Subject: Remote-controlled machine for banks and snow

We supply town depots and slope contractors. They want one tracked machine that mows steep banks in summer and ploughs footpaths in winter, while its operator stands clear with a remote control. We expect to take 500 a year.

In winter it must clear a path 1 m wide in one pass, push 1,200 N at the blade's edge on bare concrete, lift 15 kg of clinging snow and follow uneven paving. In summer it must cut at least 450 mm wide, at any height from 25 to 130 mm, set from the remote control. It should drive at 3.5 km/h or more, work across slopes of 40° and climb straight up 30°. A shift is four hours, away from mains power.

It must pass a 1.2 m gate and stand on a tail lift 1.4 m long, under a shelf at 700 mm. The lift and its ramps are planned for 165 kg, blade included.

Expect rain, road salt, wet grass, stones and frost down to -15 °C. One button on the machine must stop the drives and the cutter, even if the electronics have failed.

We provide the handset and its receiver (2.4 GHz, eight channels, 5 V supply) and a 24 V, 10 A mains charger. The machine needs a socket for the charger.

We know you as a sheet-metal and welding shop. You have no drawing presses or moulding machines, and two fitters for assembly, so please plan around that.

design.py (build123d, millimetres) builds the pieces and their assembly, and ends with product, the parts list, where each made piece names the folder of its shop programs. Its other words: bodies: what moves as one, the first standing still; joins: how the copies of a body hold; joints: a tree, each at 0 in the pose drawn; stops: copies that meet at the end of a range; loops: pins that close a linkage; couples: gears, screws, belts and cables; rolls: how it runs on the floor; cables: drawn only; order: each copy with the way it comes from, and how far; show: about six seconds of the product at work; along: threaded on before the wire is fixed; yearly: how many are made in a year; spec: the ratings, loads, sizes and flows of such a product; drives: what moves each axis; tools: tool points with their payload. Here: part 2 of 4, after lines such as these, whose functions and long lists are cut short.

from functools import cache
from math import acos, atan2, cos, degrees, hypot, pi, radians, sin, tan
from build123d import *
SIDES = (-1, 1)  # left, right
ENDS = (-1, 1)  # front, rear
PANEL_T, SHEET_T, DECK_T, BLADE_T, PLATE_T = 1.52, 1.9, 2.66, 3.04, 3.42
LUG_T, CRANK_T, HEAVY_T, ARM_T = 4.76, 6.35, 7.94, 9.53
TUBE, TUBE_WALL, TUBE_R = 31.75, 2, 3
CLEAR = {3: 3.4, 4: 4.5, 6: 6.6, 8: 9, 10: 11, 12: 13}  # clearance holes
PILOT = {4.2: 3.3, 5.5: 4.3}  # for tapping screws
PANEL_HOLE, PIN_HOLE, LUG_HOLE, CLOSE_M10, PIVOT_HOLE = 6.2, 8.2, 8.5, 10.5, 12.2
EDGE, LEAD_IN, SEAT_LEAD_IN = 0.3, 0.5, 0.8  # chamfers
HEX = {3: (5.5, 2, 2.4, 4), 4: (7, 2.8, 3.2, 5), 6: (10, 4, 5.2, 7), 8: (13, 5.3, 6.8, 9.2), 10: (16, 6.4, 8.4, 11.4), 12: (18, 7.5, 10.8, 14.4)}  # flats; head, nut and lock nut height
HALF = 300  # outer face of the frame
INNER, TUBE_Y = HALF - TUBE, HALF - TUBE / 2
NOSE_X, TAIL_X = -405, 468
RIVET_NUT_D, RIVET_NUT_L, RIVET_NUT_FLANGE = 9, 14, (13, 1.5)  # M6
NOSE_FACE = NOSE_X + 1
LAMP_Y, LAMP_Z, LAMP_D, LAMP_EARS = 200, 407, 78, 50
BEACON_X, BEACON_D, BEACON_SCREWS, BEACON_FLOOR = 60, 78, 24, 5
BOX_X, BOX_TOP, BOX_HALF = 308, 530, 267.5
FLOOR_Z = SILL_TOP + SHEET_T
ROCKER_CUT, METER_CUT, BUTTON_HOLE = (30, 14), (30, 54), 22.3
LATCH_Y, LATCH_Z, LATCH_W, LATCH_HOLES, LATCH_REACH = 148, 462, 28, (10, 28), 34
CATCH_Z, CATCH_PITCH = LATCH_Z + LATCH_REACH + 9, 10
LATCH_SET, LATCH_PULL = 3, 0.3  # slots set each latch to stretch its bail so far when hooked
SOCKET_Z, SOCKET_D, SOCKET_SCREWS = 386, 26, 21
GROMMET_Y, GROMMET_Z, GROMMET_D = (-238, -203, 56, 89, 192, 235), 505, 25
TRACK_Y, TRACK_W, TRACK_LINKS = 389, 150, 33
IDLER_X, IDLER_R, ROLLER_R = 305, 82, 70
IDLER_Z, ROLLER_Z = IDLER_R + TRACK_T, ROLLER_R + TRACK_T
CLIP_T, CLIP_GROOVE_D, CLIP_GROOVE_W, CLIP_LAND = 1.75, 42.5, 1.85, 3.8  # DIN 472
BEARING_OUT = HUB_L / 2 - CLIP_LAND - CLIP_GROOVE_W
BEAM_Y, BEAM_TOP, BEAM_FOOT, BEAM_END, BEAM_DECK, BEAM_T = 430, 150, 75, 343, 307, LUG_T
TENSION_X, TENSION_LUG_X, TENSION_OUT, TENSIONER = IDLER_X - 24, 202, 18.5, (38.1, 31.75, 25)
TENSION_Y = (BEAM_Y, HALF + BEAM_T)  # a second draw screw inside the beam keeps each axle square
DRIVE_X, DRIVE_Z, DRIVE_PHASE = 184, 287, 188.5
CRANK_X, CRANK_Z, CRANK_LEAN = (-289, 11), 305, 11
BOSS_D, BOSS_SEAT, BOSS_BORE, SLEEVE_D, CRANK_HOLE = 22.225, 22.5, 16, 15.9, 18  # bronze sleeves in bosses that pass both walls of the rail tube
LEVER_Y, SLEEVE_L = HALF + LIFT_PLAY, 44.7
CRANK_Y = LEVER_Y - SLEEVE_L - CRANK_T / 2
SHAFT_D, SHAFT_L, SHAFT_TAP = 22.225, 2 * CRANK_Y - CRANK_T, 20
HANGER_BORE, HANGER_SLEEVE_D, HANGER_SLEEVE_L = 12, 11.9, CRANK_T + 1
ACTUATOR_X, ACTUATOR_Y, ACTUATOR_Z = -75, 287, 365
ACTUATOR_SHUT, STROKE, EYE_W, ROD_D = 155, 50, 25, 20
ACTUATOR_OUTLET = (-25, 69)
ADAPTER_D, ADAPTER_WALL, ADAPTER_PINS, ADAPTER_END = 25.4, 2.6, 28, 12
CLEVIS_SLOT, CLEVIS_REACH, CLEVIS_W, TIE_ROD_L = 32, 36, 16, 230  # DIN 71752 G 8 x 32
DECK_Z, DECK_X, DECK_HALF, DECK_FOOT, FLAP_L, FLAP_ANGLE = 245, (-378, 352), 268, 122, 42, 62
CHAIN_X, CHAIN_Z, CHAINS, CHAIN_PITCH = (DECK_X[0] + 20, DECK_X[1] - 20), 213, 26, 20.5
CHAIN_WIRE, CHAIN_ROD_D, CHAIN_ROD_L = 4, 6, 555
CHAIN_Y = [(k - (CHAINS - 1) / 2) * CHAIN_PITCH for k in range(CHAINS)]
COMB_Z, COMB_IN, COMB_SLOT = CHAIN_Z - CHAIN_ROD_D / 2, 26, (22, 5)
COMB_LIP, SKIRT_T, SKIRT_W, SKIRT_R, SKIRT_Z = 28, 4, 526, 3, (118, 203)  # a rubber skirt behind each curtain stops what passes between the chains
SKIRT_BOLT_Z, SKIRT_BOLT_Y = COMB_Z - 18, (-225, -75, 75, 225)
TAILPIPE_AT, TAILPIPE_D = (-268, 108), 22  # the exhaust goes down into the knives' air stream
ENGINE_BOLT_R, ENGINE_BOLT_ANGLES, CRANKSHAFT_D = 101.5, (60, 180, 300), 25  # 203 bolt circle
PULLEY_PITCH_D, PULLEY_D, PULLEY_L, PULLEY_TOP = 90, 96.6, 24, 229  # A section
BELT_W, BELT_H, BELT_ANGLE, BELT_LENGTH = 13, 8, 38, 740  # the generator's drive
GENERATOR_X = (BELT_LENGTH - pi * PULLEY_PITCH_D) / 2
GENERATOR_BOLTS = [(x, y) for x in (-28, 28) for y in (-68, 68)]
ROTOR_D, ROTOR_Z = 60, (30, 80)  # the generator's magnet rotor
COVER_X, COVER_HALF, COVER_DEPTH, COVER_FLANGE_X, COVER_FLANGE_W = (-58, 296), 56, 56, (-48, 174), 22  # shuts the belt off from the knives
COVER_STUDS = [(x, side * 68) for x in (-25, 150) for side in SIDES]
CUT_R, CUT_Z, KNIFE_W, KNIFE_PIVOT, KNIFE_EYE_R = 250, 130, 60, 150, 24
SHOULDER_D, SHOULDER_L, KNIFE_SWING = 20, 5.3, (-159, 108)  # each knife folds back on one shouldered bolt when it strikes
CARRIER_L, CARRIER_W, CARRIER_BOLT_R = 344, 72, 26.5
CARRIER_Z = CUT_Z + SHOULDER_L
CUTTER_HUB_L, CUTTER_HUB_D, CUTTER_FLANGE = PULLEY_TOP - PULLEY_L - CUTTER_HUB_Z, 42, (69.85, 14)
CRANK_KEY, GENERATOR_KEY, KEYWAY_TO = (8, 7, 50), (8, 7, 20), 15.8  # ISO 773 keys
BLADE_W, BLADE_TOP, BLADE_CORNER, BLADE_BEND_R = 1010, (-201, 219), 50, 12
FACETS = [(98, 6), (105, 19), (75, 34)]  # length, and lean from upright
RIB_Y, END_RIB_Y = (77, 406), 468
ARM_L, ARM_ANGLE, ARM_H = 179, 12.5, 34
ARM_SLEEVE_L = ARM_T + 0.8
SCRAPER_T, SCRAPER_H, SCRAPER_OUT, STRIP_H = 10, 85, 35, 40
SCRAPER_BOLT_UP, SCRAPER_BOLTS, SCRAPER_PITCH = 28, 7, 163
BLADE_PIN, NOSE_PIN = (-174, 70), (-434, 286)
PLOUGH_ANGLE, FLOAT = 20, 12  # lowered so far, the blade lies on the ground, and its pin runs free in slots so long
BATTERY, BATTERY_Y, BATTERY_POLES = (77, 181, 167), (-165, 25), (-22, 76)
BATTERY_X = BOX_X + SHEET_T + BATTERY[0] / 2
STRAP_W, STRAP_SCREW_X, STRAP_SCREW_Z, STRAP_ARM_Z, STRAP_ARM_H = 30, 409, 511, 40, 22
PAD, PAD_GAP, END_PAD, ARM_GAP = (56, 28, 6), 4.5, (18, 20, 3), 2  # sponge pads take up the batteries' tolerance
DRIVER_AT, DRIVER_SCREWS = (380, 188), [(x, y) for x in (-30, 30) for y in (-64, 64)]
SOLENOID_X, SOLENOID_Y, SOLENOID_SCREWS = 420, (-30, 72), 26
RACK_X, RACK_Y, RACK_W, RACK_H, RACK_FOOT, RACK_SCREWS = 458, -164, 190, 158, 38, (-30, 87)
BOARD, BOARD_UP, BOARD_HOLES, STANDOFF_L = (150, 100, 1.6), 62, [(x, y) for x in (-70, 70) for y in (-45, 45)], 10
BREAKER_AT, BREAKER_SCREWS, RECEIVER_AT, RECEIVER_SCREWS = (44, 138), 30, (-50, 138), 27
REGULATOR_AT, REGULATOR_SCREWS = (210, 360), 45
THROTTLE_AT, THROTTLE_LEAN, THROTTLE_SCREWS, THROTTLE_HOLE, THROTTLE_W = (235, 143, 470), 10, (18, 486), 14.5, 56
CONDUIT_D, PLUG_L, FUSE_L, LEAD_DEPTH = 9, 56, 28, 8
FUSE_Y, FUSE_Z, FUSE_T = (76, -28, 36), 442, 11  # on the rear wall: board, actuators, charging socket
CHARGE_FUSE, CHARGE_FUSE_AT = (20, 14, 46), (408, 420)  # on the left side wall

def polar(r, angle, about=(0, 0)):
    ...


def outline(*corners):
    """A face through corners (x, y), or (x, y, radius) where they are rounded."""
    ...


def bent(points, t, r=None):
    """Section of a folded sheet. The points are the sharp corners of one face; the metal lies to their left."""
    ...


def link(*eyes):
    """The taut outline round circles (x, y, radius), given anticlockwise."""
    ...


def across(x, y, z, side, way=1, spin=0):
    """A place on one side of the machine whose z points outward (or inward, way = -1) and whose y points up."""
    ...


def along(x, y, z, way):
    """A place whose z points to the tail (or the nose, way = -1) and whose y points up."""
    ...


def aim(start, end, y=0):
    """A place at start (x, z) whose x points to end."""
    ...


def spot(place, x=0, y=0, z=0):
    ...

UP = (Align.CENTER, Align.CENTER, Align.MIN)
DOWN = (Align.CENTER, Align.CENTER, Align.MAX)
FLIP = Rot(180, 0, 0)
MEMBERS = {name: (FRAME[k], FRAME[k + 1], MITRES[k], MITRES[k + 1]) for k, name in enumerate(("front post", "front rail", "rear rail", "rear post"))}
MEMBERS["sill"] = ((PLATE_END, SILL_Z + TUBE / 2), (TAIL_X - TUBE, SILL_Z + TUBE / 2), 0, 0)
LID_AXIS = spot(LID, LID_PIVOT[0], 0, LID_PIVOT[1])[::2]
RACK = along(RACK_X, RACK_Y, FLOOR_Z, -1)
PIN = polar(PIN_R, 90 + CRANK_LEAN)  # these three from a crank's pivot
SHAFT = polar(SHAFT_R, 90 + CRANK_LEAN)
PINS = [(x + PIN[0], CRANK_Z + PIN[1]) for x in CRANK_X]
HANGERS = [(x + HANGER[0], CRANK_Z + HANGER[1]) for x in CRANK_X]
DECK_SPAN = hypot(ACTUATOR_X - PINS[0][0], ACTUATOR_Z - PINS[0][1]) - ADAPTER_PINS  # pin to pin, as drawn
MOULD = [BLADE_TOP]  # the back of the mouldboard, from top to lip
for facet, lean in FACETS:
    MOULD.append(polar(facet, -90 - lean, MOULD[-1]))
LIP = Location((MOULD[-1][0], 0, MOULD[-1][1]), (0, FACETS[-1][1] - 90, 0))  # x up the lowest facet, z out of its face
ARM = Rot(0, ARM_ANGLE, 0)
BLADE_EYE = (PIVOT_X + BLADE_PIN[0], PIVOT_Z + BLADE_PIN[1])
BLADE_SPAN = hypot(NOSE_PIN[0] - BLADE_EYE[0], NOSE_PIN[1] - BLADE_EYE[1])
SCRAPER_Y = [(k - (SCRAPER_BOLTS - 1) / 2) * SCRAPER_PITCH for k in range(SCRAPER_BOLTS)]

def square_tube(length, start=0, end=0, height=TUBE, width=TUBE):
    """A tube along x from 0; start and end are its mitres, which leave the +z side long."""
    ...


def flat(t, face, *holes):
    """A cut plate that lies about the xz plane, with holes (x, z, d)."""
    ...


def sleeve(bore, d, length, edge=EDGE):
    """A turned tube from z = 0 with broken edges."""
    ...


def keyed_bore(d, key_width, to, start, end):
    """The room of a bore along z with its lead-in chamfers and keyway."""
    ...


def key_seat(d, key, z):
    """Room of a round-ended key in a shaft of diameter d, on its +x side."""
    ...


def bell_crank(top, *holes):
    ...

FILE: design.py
def make_front_crank():
    return bell_crank(SHAFT, (*SHAFT, CLOSE_M10))


def make_rear_crank():
    return bell_crank(PIN)


def make_lift_lever():
    with BuildSketch() as face:
        add(link((*PIN, 14), (*SHAFT, 13.5)))
        add(link((0, 0, 16), (*PIN, 13.5)))
        add(outline((0, -15), (27, -11, 4), (12, 38), (0, 20)))  # heel
    return flat(CRANK_T, face.sketch, (0, 0, PIVOT_HOLE), (*PIN, PIN_HOLE), (*SHAFT, CLOSE_M10))


def make_lift_shaft():
    with BuildPart() as shaft:
        Cylinder(SHAFT_D / 2, SHAFT_L)
        with Locations(Pos(0, 0, SHAFT_L / 2), FLIP * Pos(0, 0, SHAFT_L / 2)):
            Hole(5, SHAFT_TAP)
            Hole(8.5 / 2, SHAFT_TAP + 4)
    return shaft.part


def make_lever_spacer():
    return sleeve(CLOSE_M10, SHAFT_D, SLEEVE_L)


def make_crank_sleeve():
    return sleeve(PIVOT_HOLE, SLEEVE_D, SLEEVE_L)


def make_hanger_sleeve():
    return sleeve(PIN_HOLE, HANGER_SLEEVE_D, HANGER_SLEEVE_L)


def make_rod_adapter():
    """A tube over the actuator's rod: the crank pin passes at the origin, the rod's bolt further along x."""
    with BuildPart() as adapter:
        with BuildSketch(Plane.YZ.offset(-ADAPTER_END)):
            Circle(ADAPTER_D / 2)
            Circle(ADAPTER_D / 2 - ADAPTER_WALL, mode=Mode.SUBTRACT)
        extrude(amount=ADAPTER_PINS + 2 * ADAPTER_END)
        with Locations(across(0, 0, 0, 1), across(ADAPTER_PINS, 0, 0, 1)):
            Hole(PIN_HOLE / 2)
    return adapter.part


def make_actuator():
    """The rear pin lies along y at the origin, the rod leaves toward -x, and the motor lies above."""
    with BuildPart() as case:
        with BuildSketch(Plane.YZ.offset(-14)):  # gear case
            with Locations((0, 17)):
                RectangleRounded(42, 90, 13)
        extrude(amount=-22)
        fillet(case.edges().group_by(Axis.X)[-1], 4)
        with BuildSketch(Plane.YZ.offset(-21), Plane.YZ.offset(-30)):  # seams of cover, case and motor plate
            with Locations((0, 17)):
                RectangleRounded(44, 92, 14)
                RectangleRounded(41, 89, 12.5, mode=Mode.SUBTRACT)
        extrude(amount=-0.8, mode=Mode.SUBTRACT)
        with Locations(*[along(-14, side * 9, z, 1) for side in SIDES for z in (-18, 20, 52)]):  # cover screws
            Cylinder(2.8, 1.5, align=UP)
        with BuildSketch(Plane.XZ):  # rear eye
            add(outline((-15, -12), (12, -12, 5), (12, 12, 5), (-15, 12)))
        extrude(amount=EYE_W / 2, both=True)
        with BuildSketch(Plane.YZ.offset(-36)):  # fluted tube
            RectangleRounded(32, 33, 7)
            with GridLocations(33, 11, 2, 2):
                Circle(2, mode=Mode.SUBTRACT)
        extrude(amount=-98)
        with Locations(along(-134, 0, 0, -1)):  # wiper cap
            Cylinder(15, 5, align=UP)
        with Locations((-46, 0, -4)):  # end switch housing
            Box(20, 38, 36)
        with Locations(along(-36, 0, 40, -1)):  # motor
            Cylinder(21, 90, align=UP)
            Cylinder(18, 95, align=UP)
            Cylinder(8, 98, align=UP)
            with Locations((0, -13), (0, 13)):  # tie bolts
                Cylinder(2.8, 97, align=UP)
        with Locations((ACTUATOR_OUTLET[0], 0, ACTUATOR_OUTLET[1] - 8)):  # cable outlet
            Cylinder(6, 8, align=UP)
        with Locations(along(-40, 0, 0, -1)):
            Cylinder(ROD_D / 2 + 0.05, 100, align=UP, mode=Mode.SUBTRACT)
        with Locations(across(0, 0, 0, 1)):
            Hole(PIN_HOLE / 2)
    return case.part


def make_actuator_rod():
    with BuildPart() as rod:
        with Locations(along(-10, 0, 0, 1)):
            Cylinder(ROD_D / 2, ACTUATOR_SHUT - 30.2, align=UP)
        chamfer(rod.edges().group_by(Axis.X)[0], 1)
        with Locations(across(0, 0, 0, 1)):
            Hole(PIN_HOLE / 2)
    return rod.part


def make_clevis():
    """Its pin lies along y at the origin, its shank points to +x."""
    with BuildPart() as fork:
        with BuildSketch(Plane.XZ):
            add(outline((-10, -8, 6), (CLEVIS_REACH, -8), (CLEVIS_REACH, 8), (-10, 8, 6)))
        extrude(amount=CLEVIS_W / 2, both=True)
        Box(2 * CLEVIS_SLOT, 8, 20, mode=Mode.SUBTRACT)
        with Locations(along(CLEVIS_REACH, 0, 0, 1)):
            Cylinder(7, 12, align=UP)
            Cylinder(4, 26, mode=Mode.SUBTRACT)
        with Locations(across(0, 0, 0, 1)):
            Hole(8.1 / 2)
    return fork.part


# ---------------------------------------------------------------- deck and cutter

def make_deck():
    """Its top lies on z = 0."""
    (front, rear), depth, corner = DECK_X, DECK_Z - DECK_FOOT, 6
    with BuildPart() as deck:
        with BuildSketch(Plane.YZ.offset(front + corner)):
            add(bent([(DECK_HALF, -depth), (DECK_HALF, 0), (-DECK_HALF, 0), (-DECK_HALF, -depth)], DECK_T))
        extrude(amount=rear - front - 2 * corner)
        with BuildSketch(Plane.XZ):  # flaps over the chain curtains
            add(bent([polar(FLAP_L, -FLAP_ANGLE, (rear, 0)), (rear, 0), (front, 0), polar(FLAP_L, FLAP_ANGLE - 180, (front, 0))], DECK_T))
        extrude(amount=DECK_HALF - 8, both=True)
        with BuildSketch():
            Circle(45)
            with Locations(*[polar(ENGINE_BOLT_R, a) for a in ENGINE_BOLT_ANGLES]):
                Circle(CLEAR[8] / 2)
            with Locations(TAILPIPE_AT):
                Circle(TAILPIPE_D / 2 + 6)
            with Locations(*COVER_STUDS):
                Circle(3)
            with Locations((GENERATOR_X, 0)):  # slots to tension the belt
                SlotCenterToCenter(20, 48)
                with Locations(*GENERATOR_BOLTS):
                    SlotCenterToCenter(20, CLEAR[8])
        extrude(amount=-DECK_T, mode=Mode.SUBTRACT)
        with Locations(*[across(x, 0, CHAIN_Z - DECK_Z, 1) for x in CHAIN_X]):
            Hole(CLEAR[6] / 2)
    return deck.part


def make_deck_lug():
    drop = HANGERS[0][1] - DECK_Z
    return flat(CRANK_T, outline((-24, -drop), (24, -drop), (9, 12, 10), (-9, 12, 10)), (0, 0, LUG_HOLE))


def make_chain_comb():
    """Carries a curtain's rod all along and keeps the chains apart; x runs from the rod out to the deck's flap. Its lip holds the skirt."""
    out = DECK_X[1] - CHAIN_X[1] + (DECK_Z - COMB_Z) / tan(radians(FLAP_ANGLE)) - DECK_T / sin(radians(FLAP_ANGLE))
    with BuildPart() as comb:
        with BuildSketch(Plane.XZ):
            add(bent([(out, DECK_T), (-COMB_IN, DECK_T), (-COMB_IN, DECK_T - COMB_LIP)], DECK_T))
        extrude(amount=DECK_HALF - DECK_T, both=True)
        with BuildSketch():
            with Locations(*[(0, y) for y in CHAIN_Y]):
                SlotOverall(*COMB_SLOT)
        extrude(amount=DECK_T, mode=Mode.SUBTRACT)
        with Locations(*[along(-COMB_IN, y, DECK_T + SKIRT_BOLT_Z - COMB_Z, -1) for y in SKIRT_BOLT_Y]):
            Hole(CLEAR[6] / 2, DECK_T)
    return comb.part


def make_skirt():
    """Its row of bolts lies along x."""
    foot, top = SKIRT_Z
    with BuildPart() as skirt:
        with BuildSketch():
            with Locations((0, (foot + top) / 2 - SKIRT_BOLT_Z)):
                RectangleRounded(SKIRT_W, top - foot, SKIRT_R)
            with Locations(*[(y, 0) for y in SKIRT_BOLT_Y]):
                Circle(CLEAR[6] / 2, mode=Mode.SUBTRACT)
        extrude(amount=SKIRT_T)
    return skirt.part


def make_belt_cover():
    """A pan under both pulleys; its flanges lie on z = 0, and the cutter's hub passes through its floor."""
    (front, rear), half, floor, corner = COVER_X, COVER_HALF, -COVER_DEPTH, 2 * PANEL_T + 0.5
    fold, edge = -2 * PANEL_T - 2, half + COVER_FLANGE_W
    with BuildPart() as cover:
        with BuildSketch(Plane.YZ.offset(front + corner)):
            add(bent([(-half, -0.5), (-half, floor), (half, floor), (half, -0.5)], PANEL_T))
        extrude(amount=rear - front - 2 * corner)
        with BuildSketch(Plane.XZ):  # ends
            add(bent([(front, -0.5), (front, floor), (rear, floor), (rear, -0.5)], PANEL_T))
        extrude(amount=half - corner, both=True)
        with Locations((sum(COVER_FLANGE_X) / 2, 0, fold)):  # reliefs
            Box(COVER_FLANGE_X[1] - COVER_FLANGE_X[0] + 4, 2 * edge, -fold, align=UP, mode=Mode.SUBTRACT)
        with BuildSketch(Plane.YZ.offset(COVER_FLANGE_X[0])):  # flanges
            add(bent([(edge, 0), (half - PANEL_T, 0), (half - PANEL_T, fold)], PANEL_T))
            add(bent([(PANEL_T - half, fold), (PANEL_T - half, 0), (-edge, 0)], PANEL_T))
        extrude(amount=COVER_FLANGE_X[1] - COVER_FLANGE_X[0])
        Hole(CUTTER_HUB_D / 2 + 3)
        with Locations(*COVER_STUDS):
            Hole(CLEAR[6] / 2 + 0.4, PANEL_T)
    return cover.part


GROOVE_DEPTH = 12  # ISO 4183, section A


def groove_half(depth):
    return BELT_W / 2 - depth * tan(radians(BELT_ANGLE / 2))


def make_pulley():
    """Its upper face lies on z = 0."""
    r, mid = PULLEY_D / 2, -PULLEY_L / 2
    with BuildPart() as pulley:
        with BuildSketch(Plane.XZ):
            add(outline((0, 0), (r - LEAD_IN, 0), (r, -LEAD_IN), (r, mid + groove_half(0)), (r - GROOVE_DEPTH, mid + groove_half(GROOVE_DEPTH)),
                        (r - GROOVE_DEPTH, mid - groove_half(GROOVE_DEPTH)), (r, mid - groove_half(0)), (r, LEAD_IN - PULLEY_L), (r - LEAD_IN, -PULLEY_L), (0, -PULLEY_L)))
        revolve(axis=Axis.Z)
        add(keyed_bore(CRANKSHAFT_D, CRANK_KEY[0], KEYWAY_TO, -PULLEY_L, 0), mode=Mode.SUBTRACT)
    return pulley.part


def make_belt():
    r = PULLEY_D / 2
    section = outline((r, -groove_half(0)), (r, groove_half(0)), (r - BELT_H, groove_half(BELT_H)), (r - BELT_H, -groove_half(BELT_H)))
    with BuildPart() as belt:
        for x, way in ((0, 1), (GENERATOR_X, -1)):
            start = Plane((x, 0, 0), x_dir=(0, way, 0), z_dir=(way, 0, 0)) * section
            revolve(start, Axis((x, 0, 0), (0, 0, 1)), 180)
            extrude(start, amount=GENERATOR_X)
    return belt.part


def make_cutter_hub():
    d, t = CUTTER_FLANGE
    with BuildPart() as hub:
        Cylinder(d / 2, t, align=UP)
        Cylinder(CUTTER_HUB_D / 2, CUTTER_HUB_L, align=UP)
        add(keyed_bore(CRANKSHAFT_D, CRANK_KEY[0], KEYWAY_TO, 0, CUTTER_HUB_L), mode=Mode.SUBTRACT)
        with Locations(*[(0, side * CARRIER_BOLT_R) for side in SIDES]):
            Cylinder(4, t, align=UP, mode=Mode.SUBTRACT)
    return hub.part


def make_knife_carrier():
    with BuildPart() as carrier:
        with BuildSketch():
            add(outline(*[(e * x, e * y, 8) for e in ENDS for x, y in ((CARRIER_L / 2, -22), (CARRIER_L / 2, 22), (0, CARRIER_W / 2 + 6))]))
            Circle(CRANKSHAFT_D / 2, mode=Mode.SUBTRACT)  # the crankshaft's end centres it
            with Locations(*[(0, side * CARRIER_BOLT_R) for side in SIDES]):
                Circle(CLEAR[8] / 2, mode=Mode.SUBTRACT)
            with Locations(*[(end * KNIFE_PIVOT, 0) for end in ENDS]):
                Circle(PIVOT_HOLE / 2, mode=Mode.SUBTRACT)
        extrude(amount=CRANK_T)
    return carrier.part


KNIFE_TIP, KNIFE_EDGE_L, KNIFE_BEVEL, WING_L, WING_H, WING_ANGLE = CUT_R - 2, 72, 30, 55, 26, 30


def make_knife():
    """The edge on -y leads as the cutter turns clockwise; the wing behind it lifts the grass."""
    root, half, eye = KNIFE_PIVOT - KNIFE_EYE_R, KNIFE_W / 2, KNIFE_EYE_R
    with BuildPart() as knife:
        with BuildSketch():
            add(outline((root, -eye, eye - 0.5), (KNIFE_TIP - KNIFE_EDGE_L - 6, -eye), (KNIFE_TIP - KNIFE_EDGE_L, -half), (KNIFE_TIP, -half), (KNIFE_TIP, 10),
                        (KNIFE_TIP - WING_L, 10), (KNIFE_TIP - WING_L, 2, 3), (KNIFE_TIP - WING_L - 10, 2, 3), (KNIFE_TIP - WING_L - 22, eye), (root, eye, eye - 0.5)))
            with Locations((KNIFE_PIVOT, 0)):
                Circle(SHOULDER_D / 2 + 0.25, mode=Mode.SUBTRACT)
        extrude(amount=LUG_T)
        with BuildSketch(Plane.YZ.offset(KNIFE_TIP)):
            add(bent([(9, 0), (15, 0), polar(WING_H, WING_ANGLE, (15, 0))], LUG_T, 2.5 * LUG_T))
        extrude(amount=-WING_L)
        with BuildSketch(Plane.YZ.offset(root)):  # ground bevel
            add(outline((-half, 0), polar(20, KNIFE_BEVEL, (-half, 0)), (-half, 10)))
        extrude(amount=KNIFE_TIP - root, mode=Mode.SUBTRACT)
    return knife.part


KNIFE_THREAD_L = 24


def make_knife_bolt():
    """The knife lies on its head and turns on its shoulder, which the nut draws against the carrier."""
    with BuildPart() as bolt:
        add(hexagon(27, 6))
        Cylinder(16, 2, align=UP)
        Cylinder(SHOULDER_D / 2, SHOULDER_L, align=DOWN)
        add(shank(12, SHOULDER_L + KNIFE_THREAD_L))
    return bolt.part


def make_chain():
    """Three links of DIN 5685 C, 4 x 32; the rod bears at the origin."""
    with BuildPart() as chain:
        for k in range(3):
            plane = Plane((0, 0, -16 - 32.1 * k), x_dir=(0, 0, 1), z_dir=(1, 0, 0) if k % 2 else (0, 1, 0))
            path = plane * link((-12, 0, 6), (12, 0, 6)).wire()
            with BuildSketch(Plane(path @ 0, z_dir=path % 0)):
                RegularPolygon(CHAIN_WIRE / 2, 8, major_radius=False, rotation=22.5)
            sweep(path=path)
    return chain.part


# Engine: its foot lies on z = 0, the cylinder points to the nose
def make_engine_block():
    with BuildPart() as block:
        Cylinder(113, 22, align=UP)  # sump and foot
        Cylinder(88, 135, align=UP)
        with Locations((-140, 0, 85)):  # cylinder and head
            Box(170, 76, 70)
            with GridLocations(12, 0, 9, 1):
                Box(4, 112, 98)
        with Locations((-228, 0, 85)):
            Box(30, 104, 92)
        with BuildSketch(Plane.YZ.offset(-243)):  # valve cover
            with Locations((0, 85)):
                RectangleRounded(84, 78, 14)
        extrude(amount=-22, taper=8)
        with Locations(across(-175, 38, 100, -1)):  # carburettor
            Cylinder(19, 77, align=UP)
        with Locations((-175, -85, 86)):
            Cylinder(22, 38, align=DOWN)
            Cylinder(9, 64, align=DOWN)  # fuel cut-off valve
        with Locations(across(-190, 38, 80, 1)):  # exhaust port
            Cylinder(16, 32, align=UP)
        with Locations((-15, 112, 135)):  # starter motor
            Cylinder(30, 92, align=DOWN)
        with Locations((55, -95, 118)):  # governor plate
            Box(60, 50, 4)
        Cylinder(40, 6, align=DOWN)
        Cylinder(15.05, 200, mode=Mode.SUBTRACT)
        with Locations(*[polar(ENGINE_BOLT_R, a) for a in ENGINE_BOLT_ANGLES]):
            Cylinder(4, 22, align=UP, mode=Mode.SUBTRACT)
    return block.part


def make_engine_cowl():
    """Fan housing, fuel tank with its cap, and air cleaner."""
    with BuildPart() as cowl:
        with BuildSketch(Plane.XY.offset(135)):
            add(outline((192, -140, 45), (192, 140, 45), (-60, 132, 120), (-222, 72, 35), (-222, -72, 35), (-60, -132, 120)))
        extrude(amount=60)
        fillet(cowl.edges().group_by(Axis.Z)[-1], 18)
        with Locations((144, 0, 195)):
            Cylinder(40, 4, align=UP)
            Cylinder(32, 8, align=UP)
            Cylinder(24, 20, align=UP)
        with Locations((0, 0, 195)):  # seat of the fan cover
            Cylinder(110.2, 10, align=UP, mode=Mode.SUBTRACT)
        with BuildSketch(Plane.XY.offset(215)):  # filler cap
            with Locations((144, 0)):
                Circle(29)
                with PolarLocations(33, 8):
                    Circle(7, mode=Mode.SUBTRACT)
        extrude(amount=20, taper=4)
        with BuildSketch(Plane.XZ.offset(115)):  # air cleaner
            with Locations((-136, 92)):
                RectangleRounded(168, 96, 20)
        extrude(amount=55)
        fillet(cowl.edges().group_by(Axis.Y)[0], 10)
        with Locations((-180, -148, 142), (-99, -148, 142)):  # its clips
            Box(30, 16, 6)
    return cowl.part


def make_fan_cover():
    """The red cover of the recoil starter, with its air slots."""
    with BuildPart() as cover:
        with BuildSketch(Plane.XZ):
            add(outline((0, 195), (110, 195), (108, 203), (88, 243, 16), (0, 243)))
        revolve(axis=Axis.Z)
        with BuildSketch(Plane.XY.offset(243)):
            with GridLocations(0, 9, 1, 17):
                Rectangle(200, 4.5)
            Circle(78, mode=Mode.INTERSECT)
            Circle(38, mode=Mode.SUBTRACT)
        extrude(amount=-7, mode=Mode.SUBTRACT)
        with Locations(Rot(0, 0, 65) * Pos(92, 0, 196)):  # rope guide
            Box(36, 62, 40, align=UP)
        with Locations((0, 0, 243)):
            Cylinder(34, 3, align=DOWN, mode=Mode.SUBTRACT)
    return cover.part


def make_starter_grip():
    with BuildPart() as grip:
        with BuildSketch(Plane(Rot(0, 0, 65) * Pos(110, 0, 222) * Plane.YZ.location)):
            RectangleRounded(34, 20, 5)
        extrude(amount=22, taper=8)
        with BuildSketch(Plane(Rot(0, 0, 65) * Pos(130, 0, 222) * Plane.YZ.location)):
            SlotOverall(92, 20)
        extrude(amount=14, taper=10)
    return grip.part


def make_silencer():
    x, y = TAILPIPE_AT
    with BuildPart() as silencer:
        with BuildSketch(Plane.XZ.offset(-70)):
            with Locations((-170, 80)):
                RectangleRounded(140, 96, 22)
        extrude(amount=-72)
        fillet(silencer.edges().group_by(Axis.Y)[-1], 12)
        with BuildLine() as pipe:  # tailpipe
            FilletPolyline((-240, y, 66), (x, y, 66), (x, y, -14), radius=22)
        with BuildSketch(Plane((-240, y, 66), z_dir=(-1, 0, 0))):
            Circle(TAILPIPE_D / 2)
            Circle(TAILPIPE_D / 2 - 1.5, mode=Mode.SUBTRACT)
        sweep(path=pipe.line)
    return silencer.part


CRANK_TIP, CRANK_KEY_Z = CARRIER_Z + 1.5, PULLEY_TOP - 29
GENERATOR_TIP, GENERATOR_KEY_Z = PULLEY_TOP - PULLEY_L + 1, PULLEY_TOP - 11.5


def keyed_shaft(tip, key, key_z, top):
    """An upright shaft with a shoulder for the pulley and an M10 hole in its end; z = 0 is the deck's top."""
    with BuildPart() as shaft:
        with Locations((0, 0, top)):
            Cylinder(15, top + DECK_Z - PULLEY_TOP, align=DOWN)
            Cylinder(CRANKSHAFT_D / 2 - 0.01, top + DECK_Z - tip, align=DOWN)
        chamfer(shaft.edges().group_by(Axis.Z)[0], LEAD_IN)
        add(key_seat(CRANKSHAFT_D, key, key_z - DECK_Z), mode=Mode.SUBTRACT)
        with Locations((0, 0, tip - DECK_Z)):
            Cylinder(5, 26, align=UP, mode=Mode.SUBTRACT)
    return shaft.part


def make_crankshaft():
    return keyed_shaft(CRANK_TIP, CRANK_KEY, CRANK_KEY_Z, 99.8)


def make_generator_shaft():
    with BuildPart() as shaft:
        add(keyed_shaft(GENERATOR_TIP, GENERATOR_KEY, GENERATOR_KEY_Z, ROTOR_Z[1]))
        with Locations((0, 0, ROTOR_Z[0])):
            Cylinder(ROTOR_D / 2, ROTOR_Z[1] - ROTOR_Z[0], align=UP)
    return shaft.part


def make_crank_key():
    return key_seat(CRANKSHAFT_D, CRANK_KEY, 0)


def make_generator_key():
    return key_seat(CRANKSHAFT_D, GENERATOR_KEY, 0)


def make_generator():
    with BuildPart() as generator:
        with BuildSketch():
            RectangleRounded(84, 160, 12)
        extrude(amount=20)
        Cylinder(54, 112, align=UP)
        fillet(generator.edges().group_by(Axis.Z)[-1], 8)
        with BuildSketch(Plane.XY.offset(24)):  # cooling ribs
            with PolarLocations(55, 24):
                Rectangle(10, 3)
        extrude(amount=76)
        Cylinder(15.05, ROTOR_Z[1], align=UP, mode=Mode.SUBTRACT)
        with Locations((0, 0, ROTOR_Z[0] - 0.1)):
            Cylinder(ROTOR_D / 2 + 0.5, ROTOR_Z[1] - ROTOR_Z[0] + 0.2, align=UP, mode=Mode.SUBTRACT)
        with Locations(*GENERATOR_BOLTS):
            Cylinder(4, 20, align=UP, mode=Mode.SUBTRACT)
    return generator.part


# ---------------------------------------------------------------- snow blade

def make_mouldboard():
    with BuildPart() as board:
        with BuildSketch(Plane.XZ):
            add(bent(MOULD[::-1], BLADE_T, BLADE_BEND_R))
        extrude(amount=BLADE_W / 2, both=True)
        fillet(board.edges().filter_by(lambda e: abs(e.length - BLADE_T) < 0.01).group_by(Axis.Z)[-1], BLADE_CORNER)
        with Locations(*[LIP * Pos(SCRAPER_BOLT_UP, y) for y in SCRAPER_Y]):
            Hole(CLEAR[6] / 2, 2 * BLADE_T)
    return board.part


def rib(notched):
    rear_top, rear_foot = (spot(ARM, TUBE / 2 + 3 - ARM_L, 0, z)[::2] for z in (TUBE / 2 + 12, -TUBE / 2 - 6))
    head, toe = polar(6, -90 - FACETS[0][1], MOULD[0]), polar(10, 90 - FACETS[2][1], MOULD[3])
    with BuildSketch() as face:
        add(outline(head, *[(*p, BLADE_BEND_R + BLADE_T) for p in MOULD[1:3]], toe, (toe[0] + 16, toe[1] - 11, 10), (*rear_foot, 2), (*rear_top, 8), (head[0] + 5, head[1])))
        if notched:
            with Locations(Rot(0, 0, -ARM_ANGLE) * Pos(TUBE / 2 - ARM_L, 0)):
                Rectangle(2 * TUBE + 0.3, TUBE + 0.3, mode=Mode.SUBTRACT)
    return flat(BLADE_T, face.sketch)


def make_blade_rib():
    return rib(True)


def make_end_rib():
    return rib(False)


BLADE_TUBE_L = 2 * END_RIB_Y - BLADE_T


def make_blade_tube():
    return square_tube(BLADE_TUBE_L)


def make_push_arm():
    """From the pivot toward -x; its finger lies on top of the blade's tube."""
    butt, top = TUBE / 2 - ARM_L, TUBE / 2
    return flat(ARM_T, outline((17, -ARM_H / 2, 16.5), (17, ARM_H / 2, 16.5), (butt - TUBE + 4, top + 9, 3), (butt - TUBE + 4, top), (butt, top), (butt, -12)), (0, 0, BOSS_BORE))


def make_arm_sleeve():
    return sleeve(PIVOT_HOLE, SLEEVE_D, ARM_SLEEVE_L)


BLADE_LUG_AT = spot(ARM.inverse(), BLADE_PIN[0], 0, BLADE_PIN[1])[::2]


def make_blade_lug():
    foot, middle = TUBE / 2 - BLADE_LUG_AT[1], -ARM_L - BLADE_LUG_AT[0]
    with BuildSketch() as face:
        add(outline((middle - 13, foot), (middle + 13, foot), (12, 12, 11), (-12 - FLOAT, 12, 11), (-12 - FLOAT, -11, 8)))
        with Locations((-FLOAT / 2, 0)):
            SlotCenterToCenter(FLOAT, LUG_HOLE, mode=Mode.SUBTRACT)
    return flat(LUG_T, face.sketch)


def lip_strip(start, height, t, hole):
    """A strip along the blade's lip, with the row of bolt holes."""
    with BuildPart() as strip:
        with BuildSketch():
            with Locations((start + height / 2, 0)):
                RectangleRounded(height, BLADE_W, 2)
            with Locations(*[(SCRAPER_BOLT_UP, y) for y in SCRAPER_Y]):
                Circle(hole / 2, mode=Mode.SUBTRACT)
        extrude(amount=t)
    return strip.part


def make_scraper():
    return lip_strip(-SCRAPER_OUT, SCRAPER_H, SCRAPER_T, 8)


def make_clamp_strip():
    return lip_strip(SCRAPER_BOLT_UP - STRIP_H / 2, STRIP_H, BLADE_T, CLEAR[6])


# ---------------------------------------------------------------- electrics and fittings

def make_battery_strap():
    """From the box's front wall over a battery down to the floor; z = 0 is the floor."""
    wall, back, end, top = -BATTERY[0] / 2, BATTERY[0] / 2 + PAD_GAP, BATTERY[1] / 2 + ARM_GAP, BATTERY[2] + PAD_GAP
    with BuildPart() as strap:
        with BuildSketch(Plane.XZ):
            add(bent([(wall, top + 26), (wall, top), (back, top), (back, 0), (back + 26, 0)], SHEET_T))
        extrude(amount=STRAP_W / 2, both=True)
        with BuildSketch(Plane.XY.offset(STRAP_ARM_Z)):  # arms round the battery's ends, far below its leads
            add(bent([(back - 26, end), (back, end), (back, -end), (back - 26, -end)], SHEET_T))
        extrude(amount=STRAP_ARM_H)
        with Locations(Pos(STRAP_SCREW_X - BATTERY_X, 0, SHEET_T), along(wall + SHEET_T, 0, STRAP_SCREW_Z - FLOOR_Z, 1)):
            Hole(CLEAR[4] / 2, SHEET_T)
    return strap.part


RACK_PILOTS = [(at[0] + end * pitch, at[1]) for at, pitch in ((BREAKER_AT, BREAKER_SCREWS), (RECEIVER_AT, RECEIVER_SCREWS)) for end in ENDS]


def make_electrics_plate():
    """Its face lies on z = 0; y is up from the box's floor."""
    with BuildPart() as plate:
        with BuildSketch(Plane.YZ):
            add(bent([(0, RACK_FOOT), (0, -SHEET_T), (RACK_H, -SHEET_T)], SHEET_T))
        extrude(amount=RACK_W / 2, both=True)
        with Locations(*[(x, BOARD_UP + y) for x, y in BOARD_HOLES]):
            Hole(4.2 / 2, SHEET_T)
        with Locations(*RACK_PILOTS):
            Hole(PILOT[4.2] / 2, SHEET_T)
        with Locations(*[across(side * RACK_SCREWS[1], SHEET_T, -RACK_SCREWS[0], 1) for side in SIDES]):
            Hole(CLEAR[4] / 2, SHEET_T)
    return plate.part


def make_control_board():
    with BuildPart() as board:
        with BuildSketch():
            Rectangle(*BOARD[:2])
            with Locations(*BOARD_HOLES):
                Circle(1.6, mode=Mode.SUBTRACT)
        extrude(amount=BOARD[2])
    return board.part


def make_throttle_bracket():
    back = BOX_X - THROTTLE_AT[0]
    with BuildPart() as bracket:
        with BuildSketch(Plane.XZ):
            add(bent([polar(19, 180 - THROTTLE_LEAN), (back, -back * tan(radians(THROTTLE_LEAN))), (back, 28)], BLADE_T))
        extrude(amount=THROTTLE_W / 2, both=True)
        with Locations(Rot(0, THROTTLE_LEAN, 0)):
            Hole(THROTTLE_HOLE / 2)
        with Locations(*[along(back, side * THROTTLE_SCREWS[0], THROTTLE_SCREWS[1] - THROTTLE_AT[2], 1) for side in SIDES]):
            Hole(CLEAR[4] / 2, BLADE_T)
    return bracket.part


def make_battery():
    with BuildPart() as battery:
        Box(*BATTERY, align=UP)
        fillet(battery.edges(), 3)
        with Locations(*[(BATTERY_POLES[0], side * BATTERY_POLES[1], BATTERY[2] - 12) for side in SIDES]):  # sunk terminals
            Box(34, 30, 12, align=UP, mode=Mode.SUBTRACT)
            Box(12, 12, 10, align=UP)
    return battery.part


def make_battery_pad(size=PAD):
    """Stuck to the strap by its face z = 0."""
    with BuildPart() as pad:
        Box(*size, align=DOWN)
    return pad.part


def make_terminal_boot():
    """z = 0 is the terminal's top."""
    with BuildPart() as boot:
        with Locations((0, 0, -10)):
            Box(18, 18, 14, align=UP)
        fillet(boot.edges().group_by(Axis.Z)[-1], 2)
        Box(12, 12, 10, align=DOWN, mode=Mode.SUBTRACT)
        Hole(3.5)
    return boot.part


def flanged_case(flange, case, holes):
    with BuildPart() as unit:
        Box(*case, align=UP)
        fillet(unit.edges().filter_by(Axis.Z), 3)
        Box(*flange, align=UP)
        with Locations(*holes):
            Hole(CLEAR[4] / 2)
    return unit.part


def make_motor_driver():
    with BuildPart() as driver:
        add(flanged_case((120, 140, 2), (116, 116, 50), DRIVER_SCREWS))
        with BuildSketch(Plane.XY.offset(50)):  # fan grille
            for r in (30, 22, 14):
                Circle(r)
                Circle(r - 5, mode=Mode.SUBTRACT)
        extrude(amount=-4, mode=Mode.SUBTRACT)
        with Locations((-46, 0, 50), (46, 0, 50)):  # terminal rows
            Box(14, 96, 12, align=UP)
    return driver.part


def make_solenoid():
    with BuildPart() as solenoid:
        Box(22, 2 * SOLENOID_SCREWS + 12, 2, align=UP)
        Cylinder(19, 50, align=UP)
        with Locations((0, 0, 50)):
            Box(44, 36, 14, align=UP)
            with Locations((-12, 0), (12, 0)):
                Cylinder(3, 30, align=UP)
                Cylinder(5.5, 19, align=UP)
        with Locations(*[(0, end * SOLENOID_SCREWS) for end in ENDS]):
            Hole(CLEAR[4] / 2)
    return solenoid.part


def make_breaker():
    with BuildPart() as breaker:
        add(flanged_case((72, 34, 2), (46, 34, 24), [(end * BREAKER_SCREWS, 0) for end in ENDS]))
        with Locations((0, 6, 24)):  # reset lever
            Box(22, 7, 5, align=UP)
    return breaker.part


def make_receiver():
    return flanged_case((64, 26, 2), (42, 26, 14), [(end * RECEIVER_SCREWS, 0) for end in ENDS])


def make_regulator():
    with BuildPart() as regulator:
        add(flanged_case((104, 66, 2), (76, 66, 16), [(end * REGULATOR_SCREWS, 0) for end in ENDS]))
        with GridLocations(8, 0, 9, 1):
            Box(2.5, 64, 33, align=UP)
    return regulator.part

def make_beacon_base():
    with BuildPart() as base:
        Cylinder(BEACON_D / 2, 9, align=UP)
        with BuildSketch(Plane.XY.offset(BEACON_FLOOR)):  # pockets keep the bolts from turning
            with Locations(*[(0, side * BEACON_SCREWS) for side in SIDES]):
                RegularPolygon(HEX[4][0] / 2 + 0.1, 6, major_radius=False)
        extrude(amount=9, mode=Mode.SUBTRACT)
        with Locations(*[(0, side * BEACON_SCREWS) for side in SIDES]):
            Hole(CLEAR[4] / 2)
    return base.part


def make_beacon_lens():
    with BuildPart() as lens:
        with BuildSketch(Plane.XZ):
            add(outline((0, 9), (BEACON_D / 2, 9), (BEACON_D / 2, 14), (BEACON_D / 2 - 1, 15), (BEACON_D / 2 - 3, 44, 4), (0, 45)))
        revolve(axis=Axis.Z)
        with BuildSketch(Plane.XY.offset(9)):  # grip flutes
            with PolarLocations(BEACON_D / 2, 36):
                Rectangle(3.5, 3)
        extrude(amount=10, mode=Mode.SUBTRACT)
    return lens.part


def make_lamp_housing():
    """z = 0 is the back of the nose panel, and z points forward."""
    with BuildPart() as housing:
        Cylinder(LAMP_D / 2, 5, align=UP)
        Cone(24, LAMP_D / 2, 34, align=DOWN)
        with BuildSketch(Plane.XY.offset(-3)):
            SlotOverall(2 * LAMP_EARS + 14, 14, rotation=90)
            with Locations((0, -LAMP_EARS), (0, LAMP_EARS)):
                Circle(CLEAR[4] / 2, mode=Mode.SUBTRACT)
        extrude(amount=3)
    return housing.part


def make_lamp_lens():
    with BuildPart() as lens:
        with Locations((0, 0, 5)):
            Cone(LAMP_D / 2 - 3, LAMP_D / 2 - 6, 3, align=UP)
            with PolarLocations(20, 6):
                Cone(9, 6, 5, align=UP)
            Cone(9, 6, 5, align=UP)
    return lens.part


def button_body(collar, height, seat=0):
    """The collar and the M22 barrel of a panel button."""
    with BuildPart() as body:
        with Locations((0, 0, seat)):
            Cylinder(collar / 2, height, align=UP)
            chamfer(body.edges().group_by(Axis.Z)[-1], 1.5)
            Cylinder(11, 12 + seat, align=DOWN)
    return body.part


def make_stop_body():
    return button_body(29, 12, 1)


def make_stop_head():
    with BuildPart() as head:
        with BuildSketch(Plane.XZ):
            add(outline((0, 13), (13, 13), (15, 17), (20, 18), (20, 26, 3), (0, 29)))
        revolve(axis=Axis.Z)
        with BuildSketch(Plane.XY.offset(17)):  # milled rim
            with PolarLocations(20, 30):
                Rectangle(1.2, 1.6)
        extrude(amount=8, mode=Mode.SUBTRACT)
    return head.part


def make_stop_collar():
    return sleeve(BUTTON_HOLE, 60, 1, 0.2)


def make_selector_body():
    return button_body(30, 11)


def make_selector_handle():
    with BuildPart() as handle:
        with Locations((0, 0, 11)):
            Cylinder(12, 3, align=UP)
            with Locations((0, 6)):
                Box(8, 38, 14, align=UP)
        fillet(handle.edges().group_by(Axis.Z)[-1], 2)
    return handle.part


def make_start_button():
    with BuildPart() as button:
        add(button_body(26, 3))
        with Locations((0, 0, 3)):
            Cylinder(8, 1, align=DOWN, mode=Mode.SUBTRACT)
    return button.part


def make_contact_block():
    """The fixing ring and two contacts of a panel button; z = 0 lies under the panel."""
    with BuildPart() as block:
        Cylinder(14.5, 14, align=DOWN)
        with Locations((0, 0, -14)):
            Box(36, 22, 26, align=DOWN)
        Cylinder(11, 12, align=DOWN, mode=Mode.SUBTRACT)
    return block.part


def snap_in_case(cut, bezel, depth):
    """A case for a rectangular cut-out, with a springy barb at each end in x."""
    with BuildPart() as case:
        Box(cut[0] + bezel, cut[1] + bezel, 2.5, align=UP)
        chamfer(case.edges().group_by(Axis.Z)[-1], 1)
        Box(*cut, depth, align=DOWN)
        for end in ENDS:
            x = cut[0] / 2
            with BuildSketch(Plane.XZ):
                add(outline((end * (x - 0.5), -SHEET_T - 0.05), (end * (x + 0.6), -SHEET_T - 0.05), (end * (x - 0.5), -12)))
            extrude(amount=4, both=True)
    return case.part


def make_rocker_case():
    return snap_in_case(ROCKER_CUT, 7, 18)


def make_rocker():
    with BuildPart() as rocker:
        with BuildSketch(Plane.XZ):
            add(outline((-12, 2.5), (12, 2.5), (12, 4), (0, 5), (-11, 9)))
        extrude(amount=6, both=True)
    return rocker.part


def make_meter_case():
    with BuildPart() as meter:
        add(snap_in_case(METER_CUT, 8, 20))
        with Locations((2, 0, 2.5)):
            Box(14, 34, 1, align=DOWN, mode=Mode.SUBTRACT)
        add(make_meter_display(), mode=Mode.SUBTRACT)
        with Locations(*[(13.5, side * 7, 2.5) for side in SIDES]):  # keys
            Cylinder(2.8, 0.8, align=UP)
    return meter.part


def make_meter_display():
    with BuildPart() as display:
        with Locations((2, 0, 0.5)):  # its rim lies behind the bezel
            Box(16, 36, 1.2, align=UP)
    return display.part


def make_charging_socket():
    with BuildPart() as socket:
        with BuildSketch():
            RectangleRounded(2 * SOCKET_SCREWS + 12, 38, 5)
            with Locations(*[(side * SOCKET_SCREWS, 0) for side in SIDES]):
                Circle(CLEAR[4] / 2, mode=Mode.SUBTRACT)
        extrude(amount=2.5)
        with BuildSketch():  # the flap and its hinge
            RectangleRounded(31, 32, 4)
        extrude(amount=21, taper=2)
        with Locations(along(0, 16, 16, 1)):
            Cylinder(4, 28)
        with Locations((0, -18, 19.5)):
            Box(12, 8, 3)
        Cylinder(SOCKET_D / 2, 20, align=DOWN)
    return socket.part


LATCH_PIVOT, BAIL_PIVOT = (0, 7), (-6, 5)  # along the latch, and above its back
BAIL_D = 2.5
LEVER_W = LATCH_W - 2 * BAIL_D - 2


def make_latch_base():
    half = LEVER_W / 2 - 1.15
    with BuildPart() as base:
        with BuildSketch(Plane.XZ):  # ears
            add(outline((-4.2, 0), (4.2, 0), (4.2, 11.2, 4), (-4.2, 11.2, 4)))
        extrude(amount=half, both=True)
        Box(12, 2 * half - 2, 30, mode=Mode.SUBTRACT)
        with BuildSketch():
            add(outline((4.2, -half), (4.2, half), (-33, half, 5), (-33, -half, 5)))
            with Locations(*[(-x, 0) for x in LATCH_HOLES]):
                Circle(CLEAR[3] / 2, mode=Mode.SUBTRACT)
        extrude(amount=1)
        with Locations(across(LATCH_PIVOT[0], 0, LATCH_PIVOT[1], 1)):  # rivet
            Cylinder(1.5, LEVER_W + 1.4)
            with Locations(*[(0, 0, side * (LEVER_W / 2 + 0.4)) for side in SIDES]):
                Cylinder(2.4, 0.6)
    return base.part


def make_latch_lever():
    """Its window lets a driver through to the base's screws."""
    tail, top = -40, 12.5
    with BuildPart() as lever:
        with BuildSketch(Plane.XZ):  # flanges
            add(link((*LATCH_PIVOT, 5.5), (tail, top - 1.5, 1.5), (*BAIL_PIVOT, 2.6)))
        extrude(amount=LEVER_W / 2, both=True)
        with Locations((0, 0, top - 1)):
            Box(100, LEVER_W - 2, 20, align=DOWN, mode=Mode.SUBTRACT)
        with Locations((10, 0, top)):
            Box(20, LEVER_W - 2, 4, mode=Mode.SUBTRACT)
        with BuildSketch(Plane.XY.offset(top)):
            with Locations((-sum(LATCH_HOLES) / 2, 0)):
                SlotCenterToCenter(LATCH_HOLES[1] - LATCH_HOLES[0], 9)
        extrude(amount=-1, mode=Mode.SUBTRACT)
        for (x, z), r in ((LATCH_PIVOT, 1.55), (BAIL_PIVOT, BAIL_D / 2 + 0.05)):
            with Locations(across(x, 0, z, 1)):
                Hole(r)
    return lever.part


def make_latch_bail():
    """Unhooked, it hangs down round the lever."""
    (x, z), r = BAIL_PIVOT, BAIL_D / 2
    end, y = 2 * x - (LATCH_REACH + 1 - LATCH_PULL) - r, LATCH_W / 2 - r
    with BuildPart() as bail:
        with BuildLine() as wire:
            FilletPolyline((x + r, -y, z), (end, -y, z), (end, y, z), (x + r, y, z), radius=6)
        with BuildSketch(Plane((x + r, -y, z), z_dir=(1, 0, 0))):
            Circle(r)
        sweep(path=wire.line)
        with Locations(*[across(x, LEVER_W / 2 - 1, z, side) for side in SIDES]):
            Cylinder(r - 0.05, y - LEVER_W / 2 + 1, align=UP)
    return bail.part


def make_catch_plate():
    with BuildPart() as catch:
        with BuildSketch():
            add(outline((0.2, -10, 3), (18, -10, 9.5), (18, 10, 9.5), (0.2, 10, 3)))
            with Locations(*[(CATCH_Z - LATCH_Z - LATCH_REACH, end * CATCH_PITCH / 2) for end in ENDS]):
                Circle(CLEAR[3] / 2, mode=Mode.SUBTRACT)
        extrude(amount=1)
        with BuildSketch(Plane.XZ):  # hook
            add(bent([(1.4, 9.4), (0, 7.5), (0, 0), (3, 0)], 1, 0.5))
        extrude(amount=6, both=True)
    return catch.part


def make_throttle_stem():
    """z = 0 lies under the bracket."""
    with BuildPart() as stem:
        Cylinder(7, 14, align=DOWN)
        Cylinder(7, BLADE_T, align=UP)
        with Locations((0, 0, BLADE_T)):
            Cylinder(11, 24, align=UP)
            Cylinder(5, 92, align=UP)
        with BuildSketch(Plane.XY.offset(BLADE_T + 24)):  # friction nut
            RegularPolygon(11, 6)
        extrude(amount=10)
    return stem.part


def make_throttle_knob():
    with BuildPart() as knob:
        with Locations((0, 0, BLADE_T + 92)):
            Cylinder(12, 10, align=UP)
            Cylinder(13, 31, align=UP)  # release button
        with BuildSketch(Plane.XY.offset(BLADE_T + 100)):
            Circle(23)
            with PolarLocations(26, 6):
                Circle(7, mode=Mode.SUBTRACT)
        extrude(amount=15, taper=6)
    return knob.part


def make_throttle_nut():
    return hex_nut(14, 19, 6)


def make_choke_lever():
    """A saddle over the left roof rail, with the lever's housing on top."""
    inner, outer = TUBE / 2, -TUBE / 2 - PANEL_T - 0.2
    with BuildPart() as lever:
        with BuildSketch(Plane.YZ):
            add(bent([(outer, -38), (outer, 0), (inner, 0), (inner, -25)], 2, 1))
        extrude(amount=8, both=True)
        fillet(lever.edges().filter_by(Axis.Y).group_by(Axis.Z)[0], 7.5)
        with Locations(*[(end * 6, outer - 2, -16) for end in ENDS]):  # pressed beads
            Cylinder(1.2, 26)
        with Locations((0, 4, 2)):
            Cylinder(17, 15, align=UP)
            Cylinder(6, 19, align=UP)
            with Locations((16, 8, 7)):  # cable outlet
                Box(16, 10, 10)
        with Locations(Pos(0, 4, 12) * Rot(0, 0, 118) * Pos(22, 0, 0)):
            Box(30, 9, 2.5)
        with Locations(across(0, inner + 2, -TUBE / 2, 1), across(0, 2 - outer, -TUBE / 2, -1), across(0, 2 - outer, -30, -1)):
            Hole(PANEL_HOLE / 2, 2)
    return lever.part


def make_choke_knob():
    with BuildPart() as knob:
        with BuildSketch(Plane(Pos(0, 4, 12) * Rot(0, 0, 118) * Pos(37, 0, 0) * Plane.YZ.location)):
            RectangleRounded(14, 12, 4)
        extrude(amount=26, taper=-6)
    return knob.part


def make_tie_mount():
    with BuildPart() as mount:
        Box(25, 25, 2, align=UP)
        Box(12, 12, 5, align=UP)
        with Locations((0, 0, 3)):
            Box(5, 14, 1.6, mode=Mode.SUBTRACT)
    return mount.part


def make_aerial():
    with BuildPart() as aerial:
        Cylinder(16, 10, align=UP)
        fillet(aerial.edges().group_by(Axis.Z)[-1], 4)
    return aerial.part


def make_lead_plug():
    """Plug and socket, mated; their leads leave along z."""
    with BuildPart() as plug:
        Cylinder(7, PLUG_L)
        Cylinder(8.5, 12)
        chamfer(plug.edges().filter_by(GeomType.CIRCLE).filter_by(lambda e: abs(e.center().Z) > 20 or e.radius > 8), 1)
        with Locations(Pos(0, 0, PLUG_L / 2), FLIP * Pos(0, 0, PLUG_L / 2)):
            Hole(CONDUIT_D / 2, LEAD_DEPTH)
    return plug.part


def make_fuse_holder():
    """Its lead runs along z."""
    with BuildPart() as holder:
        with Locations((0, 6)):
            Box(FUSE_T, 24, FUSE_L)
        fillet(holder.edges(), 2)
        with Locations(Pos(0, 0, FUSE_L / 2), FLIP * Pos(0, 0, FUSE_L / 2)):
            Hole(2.5, LEAD_DEPTH)
    return holder.part


def make_charge_fuse():
    """Its leads run along z."""
    with BuildPart() as holder:
        Box(*CHARGE_FUSE)
        fillet(holder.edges(), 2)
        with Locations(Pos(0, 0, CHARGE_FUSE[2] / 2), FLIP * Pos(0, 0, CHARGE_FUSE[2] / 2)):
            Hole(3, LEAD_DEPTH)
    return holder.part


def make_grommet():
    r = GROMMET_D / 2
    with BuildPart() as grommet:
        with BuildSketch(Plane.XZ):
            add(outline((9.5, 2), (r + 3, 2, 1), (r + 3, 0), (r, 0), (r, -SHEET_T), (r + 1.2, -SHEET_T), (r - 0.5, -SHEET_T - 3), (9.5, -SHEET_T - 3)))
        revolve(axis=Axis.Z)
    return grommet.part


# ---------------------------------------------------------------- standard parts

def hexagon(flats, height, both=True):
    with BuildPart() as part:
        with BuildSketch():
            RegularPolygon(flats / 2, 6, major_radius=False)
        extrude(amount=height)
        cut = flats * 0.06
        with BuildSketch(Plane.XZ):
            add(outline((0, 0), (flats / 2 + (0 if both else 2 * cut), 0), (flats / 2 + 2 * cut, 1.2 * cut), (flats / 2 + 2 * cut, height - 1.2 * cut), (flats / 2, height), (0, height)))
        revolve(axis=Axis.Z, mode=Mode.INTERSECT)
    return part.part


def shank(d, length):
    with BuildPart() as part:
        Cylinder(d / 2, length, align=DOWN)
        chamfer(part.edges().group_by(Axis.Z)[0], min(0.6, 0.12 * d))
    return part.part


@cache
def hex_bolt(d, length):
    with BuildPart() as bolt:
        add(hexagon(*HEX[d][:2]))
        add(shank(d, length))
    return bolt.part


@cache
def flange_bolt(length=20):
    with BuildPart() as bolt:
        add(hexagon(13, 8.1, False))
        Cylinder(9, 1.2, align=UP)
        with Locations((0, 0, 1.2)):
            Cone(9, 6.5, 1.1, align=UP)
        add(shank(8, length))
    return bolt.part


@cache
def hex_nut(d, flats=None, height=None):
    with BuildPart() as nut:
        add(hexagon(flats or HEX[d][0], height or HEX[d][2]))
        Hole(d / 2)
    return nut.part


@cache
def lock_nut(d):
    flats, _, height, total = HEX[d]
    with BuildPart() as nut:
        add(hexagon(flats, height))
        with Locations((0, 0, height)):
            Cone(0.47 * flats, 0.4 * flats, total - height, align=UP)
        Hole(d / 2)
    return nut.part


@cache
def washer(bore, d, t):
    with BuildPart() as ring:
        Cylinder(d / 2, t, align=UP)
        Hole(bore / 2)
    return ring.part


@cache
def pan_screw(d, length, head, height, pointed=True):
    """With a cross recess; a tapping screw is pointed."""
    with BuildPart() as screw:
        with BuildSketch(Plane.XZ):
            tip = [(0.1 * d, -length), (d / 2, 0.8 * d - length)] if pointed else [(0.38 * d, -length), (d / 2, 0.12 * d - length)]
            add(outline((0, -length), *tip, (d / 2, 0), (head / 2, 0), (head / 2, height, 0.55 * height), (0, height)))
        revolve(axis=Axis.Z)
        with Locations((0, 0, height)):
            for turn in (0, 90):
                Box(0.5 * head, 0.11 * head, height, rotation=(0, 0, turn), mode=Mode.SUBTRACT)
    return screw.part


def socket_screw(d, length, head, height, key, button=False):
    with BuildPart() as screw:
        Cylinder(head / 2, height, align=UP)
        fillet(screw.edges().group_by(Axis.Z)[-1], 0.8 * height if button else 0.6)
        add(shank(d, length))
        with BuildSketch(Plane.XY.offset(height)):
            RegularPolygon(key / 2, 6, major_radius=False)
        extrude(amount=-0.6 * height, mode=Mode.SUBTRACT)
    return screw.part


def make_lid_screw():
    """Its hexagon takes a ring spanner close to the box's wall."""
    with BuildPart() as screw:
        add(hexagon(8, 4))
        Cylinder(2.75, 12, align=DOWN)
        with Locations((0, 0, -12)):
            Cone(0.6, 2.75, 4, align=DOWN)
    return screw.part


def make_stud(d=4):
    with BuildPart() as stud:
        Cylinder(d / 2, 12, align=UP)
        chamfer(stud.edges().group_by(Axis.Z)[-1], min(0.6, 0.12 * d))
    return stud.part


def make_rivet_nut():
    with BuildPart() as nut:
        Cylinder(RIVET_NUT_FLANGE[0] / 2, RIVET_NUT_FLANGE[1], align=UP)
        Cylinder(RIVET_NUT_D / 2, RIVET_NUT_L, align=DOWN)
        Hole(3)
    return nut.part


def make_circlip():
    with BuildPart() as clip:
        with BuildSketch():
            Circle(CLIP_GROOVE_D / 2)
            with Locations((0, -0.8)):
                Circle(CLIP_GROOVE_D / 2 - 3.1, mode=Mode.SUBTRACT)
            with Locations((-6.2, -17), (6.2, -17)):
                Circle(2.9)
                Circle(1.25, mode=Mode.SUBTRACT)
            with Locations((0, -20)):
                Rectangle(7, 12, mode=Mode.SUBTRACT)
        extrude(amount=CLIP_T)
    return clip.part


# ---------------------------------------------------------------- where the copies stand

def each(piece, places):
    return [place * piece for place in places]


def both(x, y, z, way=1):
    return [across(x, y, z, side, way) for side in SIDES]


def pair(x, y, z):
    return [Pos(x, side * y, z) for side in SIDES]


def on_frame(name, side):
    return aim(*MEMBERS[name][:2], side * TUBE_Y)


def cross(x, z, length):
    return Location((x, -length / 2, z), (0, 0, 90))


WHEEL_AT = [(end * IDLER_X, IDLER_Z, side) for end in ENDS for side in SIDES] + [(0, ROLLER_Z, side) for side in SIDES]
CORNERS = [(end, side) for end in ENDS for side in SIDES]
TENSIONERS = [(end, side, y) for y in TENSION_Y for end, side in CORNERS]  # 1-4 outside the beams, 5-8 inside


def on_axles(y, way=1, wheels=WHEEL_AT):
    return [across(x, y, z, side, way) for x, z, side in wheels]


def in_hubs(first, second):
    """Two places in each wheel, the inner one first."""
    return [across(x, y, z, side, way) for x, z, side in WHEEL_AT for y, way in (first, second)]


def on_draw_screws(x, way):
    return [along(end * x, side * (y + TENSION_OUT), IDLER_Z, way * end) for end, side, y in TENSIONERS]


def on_drives(y):
    return [across(DRIVE_X, y, DRIVE_Z, side, spin=DRIVE_PHASE if side < 0 else 180 - DRIVE_PHASE) for side in SIDES]


def on_points(points, y, way=1):
    return [across(x, y, z, side, way) for x, z in points for side in SIDES]


PIVOTS = [(x, CRANK_Z) for x in CRANK_X]
TOP = (CRANK_X[0] + SHAFT[0], CRANK_Z + SHAFT[1])
BEARINGS = in_hubs((TRACK_Y - BEARING_OUT, 1), (TRACK_Y + BEARING_OUT, -1))
AXLE_HEADS = on_axles(HALF, -1) + on_axles(BEAM_Y + LUG_T, 1, WHEEL_AT[:4])
ROLLER_HEADS, ROLLER_WASHER = on_axles(BEAM_Y, 1, WHEEL_AT[4:]), (10.5, 30, 2.5)
ADAPTERS = [aim(PINS[0], (ACTUATOR_X, ACTUATOR_Z), side * ACTUATOR_Y) for side in SIDES]
RODS = [at * Pos(ADAPTER_PINS, 0) for at in ADAPTERS] + [aim(BLADE_EYE, NOSE_PIN)]
ACTUATORS = [at * Pos(span, 0) for at, span in zip(RODS, (DECK_SPAN, DECK_SPAN, BLADE_SPAN))]
ROD_PIN = spot(RODS[0])[::2]
CLEVISES = [Location((x, side * CRANK_Y, z), (0, 0, turn)) for (x, z), turn in zip(PINS, (0, 180)) for side in SIDES]
LEVER_FACE, CRANK_BACK, CLEVIS_BACK = LEVER_Y + CRANK_T, CRANK_Y - CRANK_T / 2, CRANK_Y - CLEVIS_W / 2 - 0.2
EYE_FACE, ROD_FACE = EYE_W / 2 + 0.25 + LUG_T, ROD_D / 2 + 0.25 + LUG_T
DECK, GENERATOR = Pos(0, 0, DECK_Z), Pos(GENERATOR_X, 0, DECK_Z)
PULLEY_END = Pos(GENERATOR_X, 0, PULLEY_TOP - PULLEY_L) * FLIP
KNIVES = [Location((0, 0, CUT_Z), (0, 0, turn)) for turn in (0, 180)]
CUTTER_END = Pos(0, 0, CARRIER_Z) * FLIP
COVER_AT = Pos(0, 0, DECK_Z - DECK_T)
SKIRTS = [along(x - end * (COMB_IN - DECK_T), 0, SKIRT_BOLT_Z, end) for x, end in zip(CHAIN_X, ENDS)]
SKIRT_BOLTS = [at * Pos(y, 0) for at in SKIRTS for y in SKIRT_BOLT_Y]
BATTERIES = [Pos(BATTERY_X, y, FLOOR_Z) for y in BATTERY_Y]
PADS = [at * place for at in BATTERIES for place in (Pos(0, 0, BATTERY[2] + PAD_GAP), Location((BATTERY[0] / 2 + PAD_GAP, 0, 100), (0, 90, 0)))]
END_PADS = [at * across(BATTERY[0] / 2 - 12, BATTERY[1] / 2 + ARM_GAP, STRAP_ARM_Z + STRAP_ARM_H / 2, side) for at in BATTERIES for side in SIDES]
LATCHES = [Plane((TAIL_X, side * LATCH_Y, LATCH_Z), x_dir=(0, 0, 1), z_dir=(1, 0, 0)).location for side in SIDES]
LATCH_SCREWS = [at * Pos(-x, 0) for at in LATCHES for x in LATCH_HOLES] + [at * Pos(CATCH_Z - LATCH_Z, end * CATCH_PITCH / 2) for at in LATCHES for end in ENDS]
LAMPS = [along(NOSE_FACE + SHEET_T, side * LAMP_Y, LAMP_Z, -1) for side in SIDES]
LAMP_STUDS = [at * Pos(0, end * LAMP_EARS, SHEET_T) * FLIP for at in LAMPS for end in ENDS]
SOCKET = along(TAIL_X, 0, SOCKET_Z, 1)
BOARD_AT = RACK * Pos(0, BOARD_UP, STANDOFF_L - SHEET_T)
LID_BUSHES = both(LID_AXIS[0], INNER, LID_AXIS[1], -1)
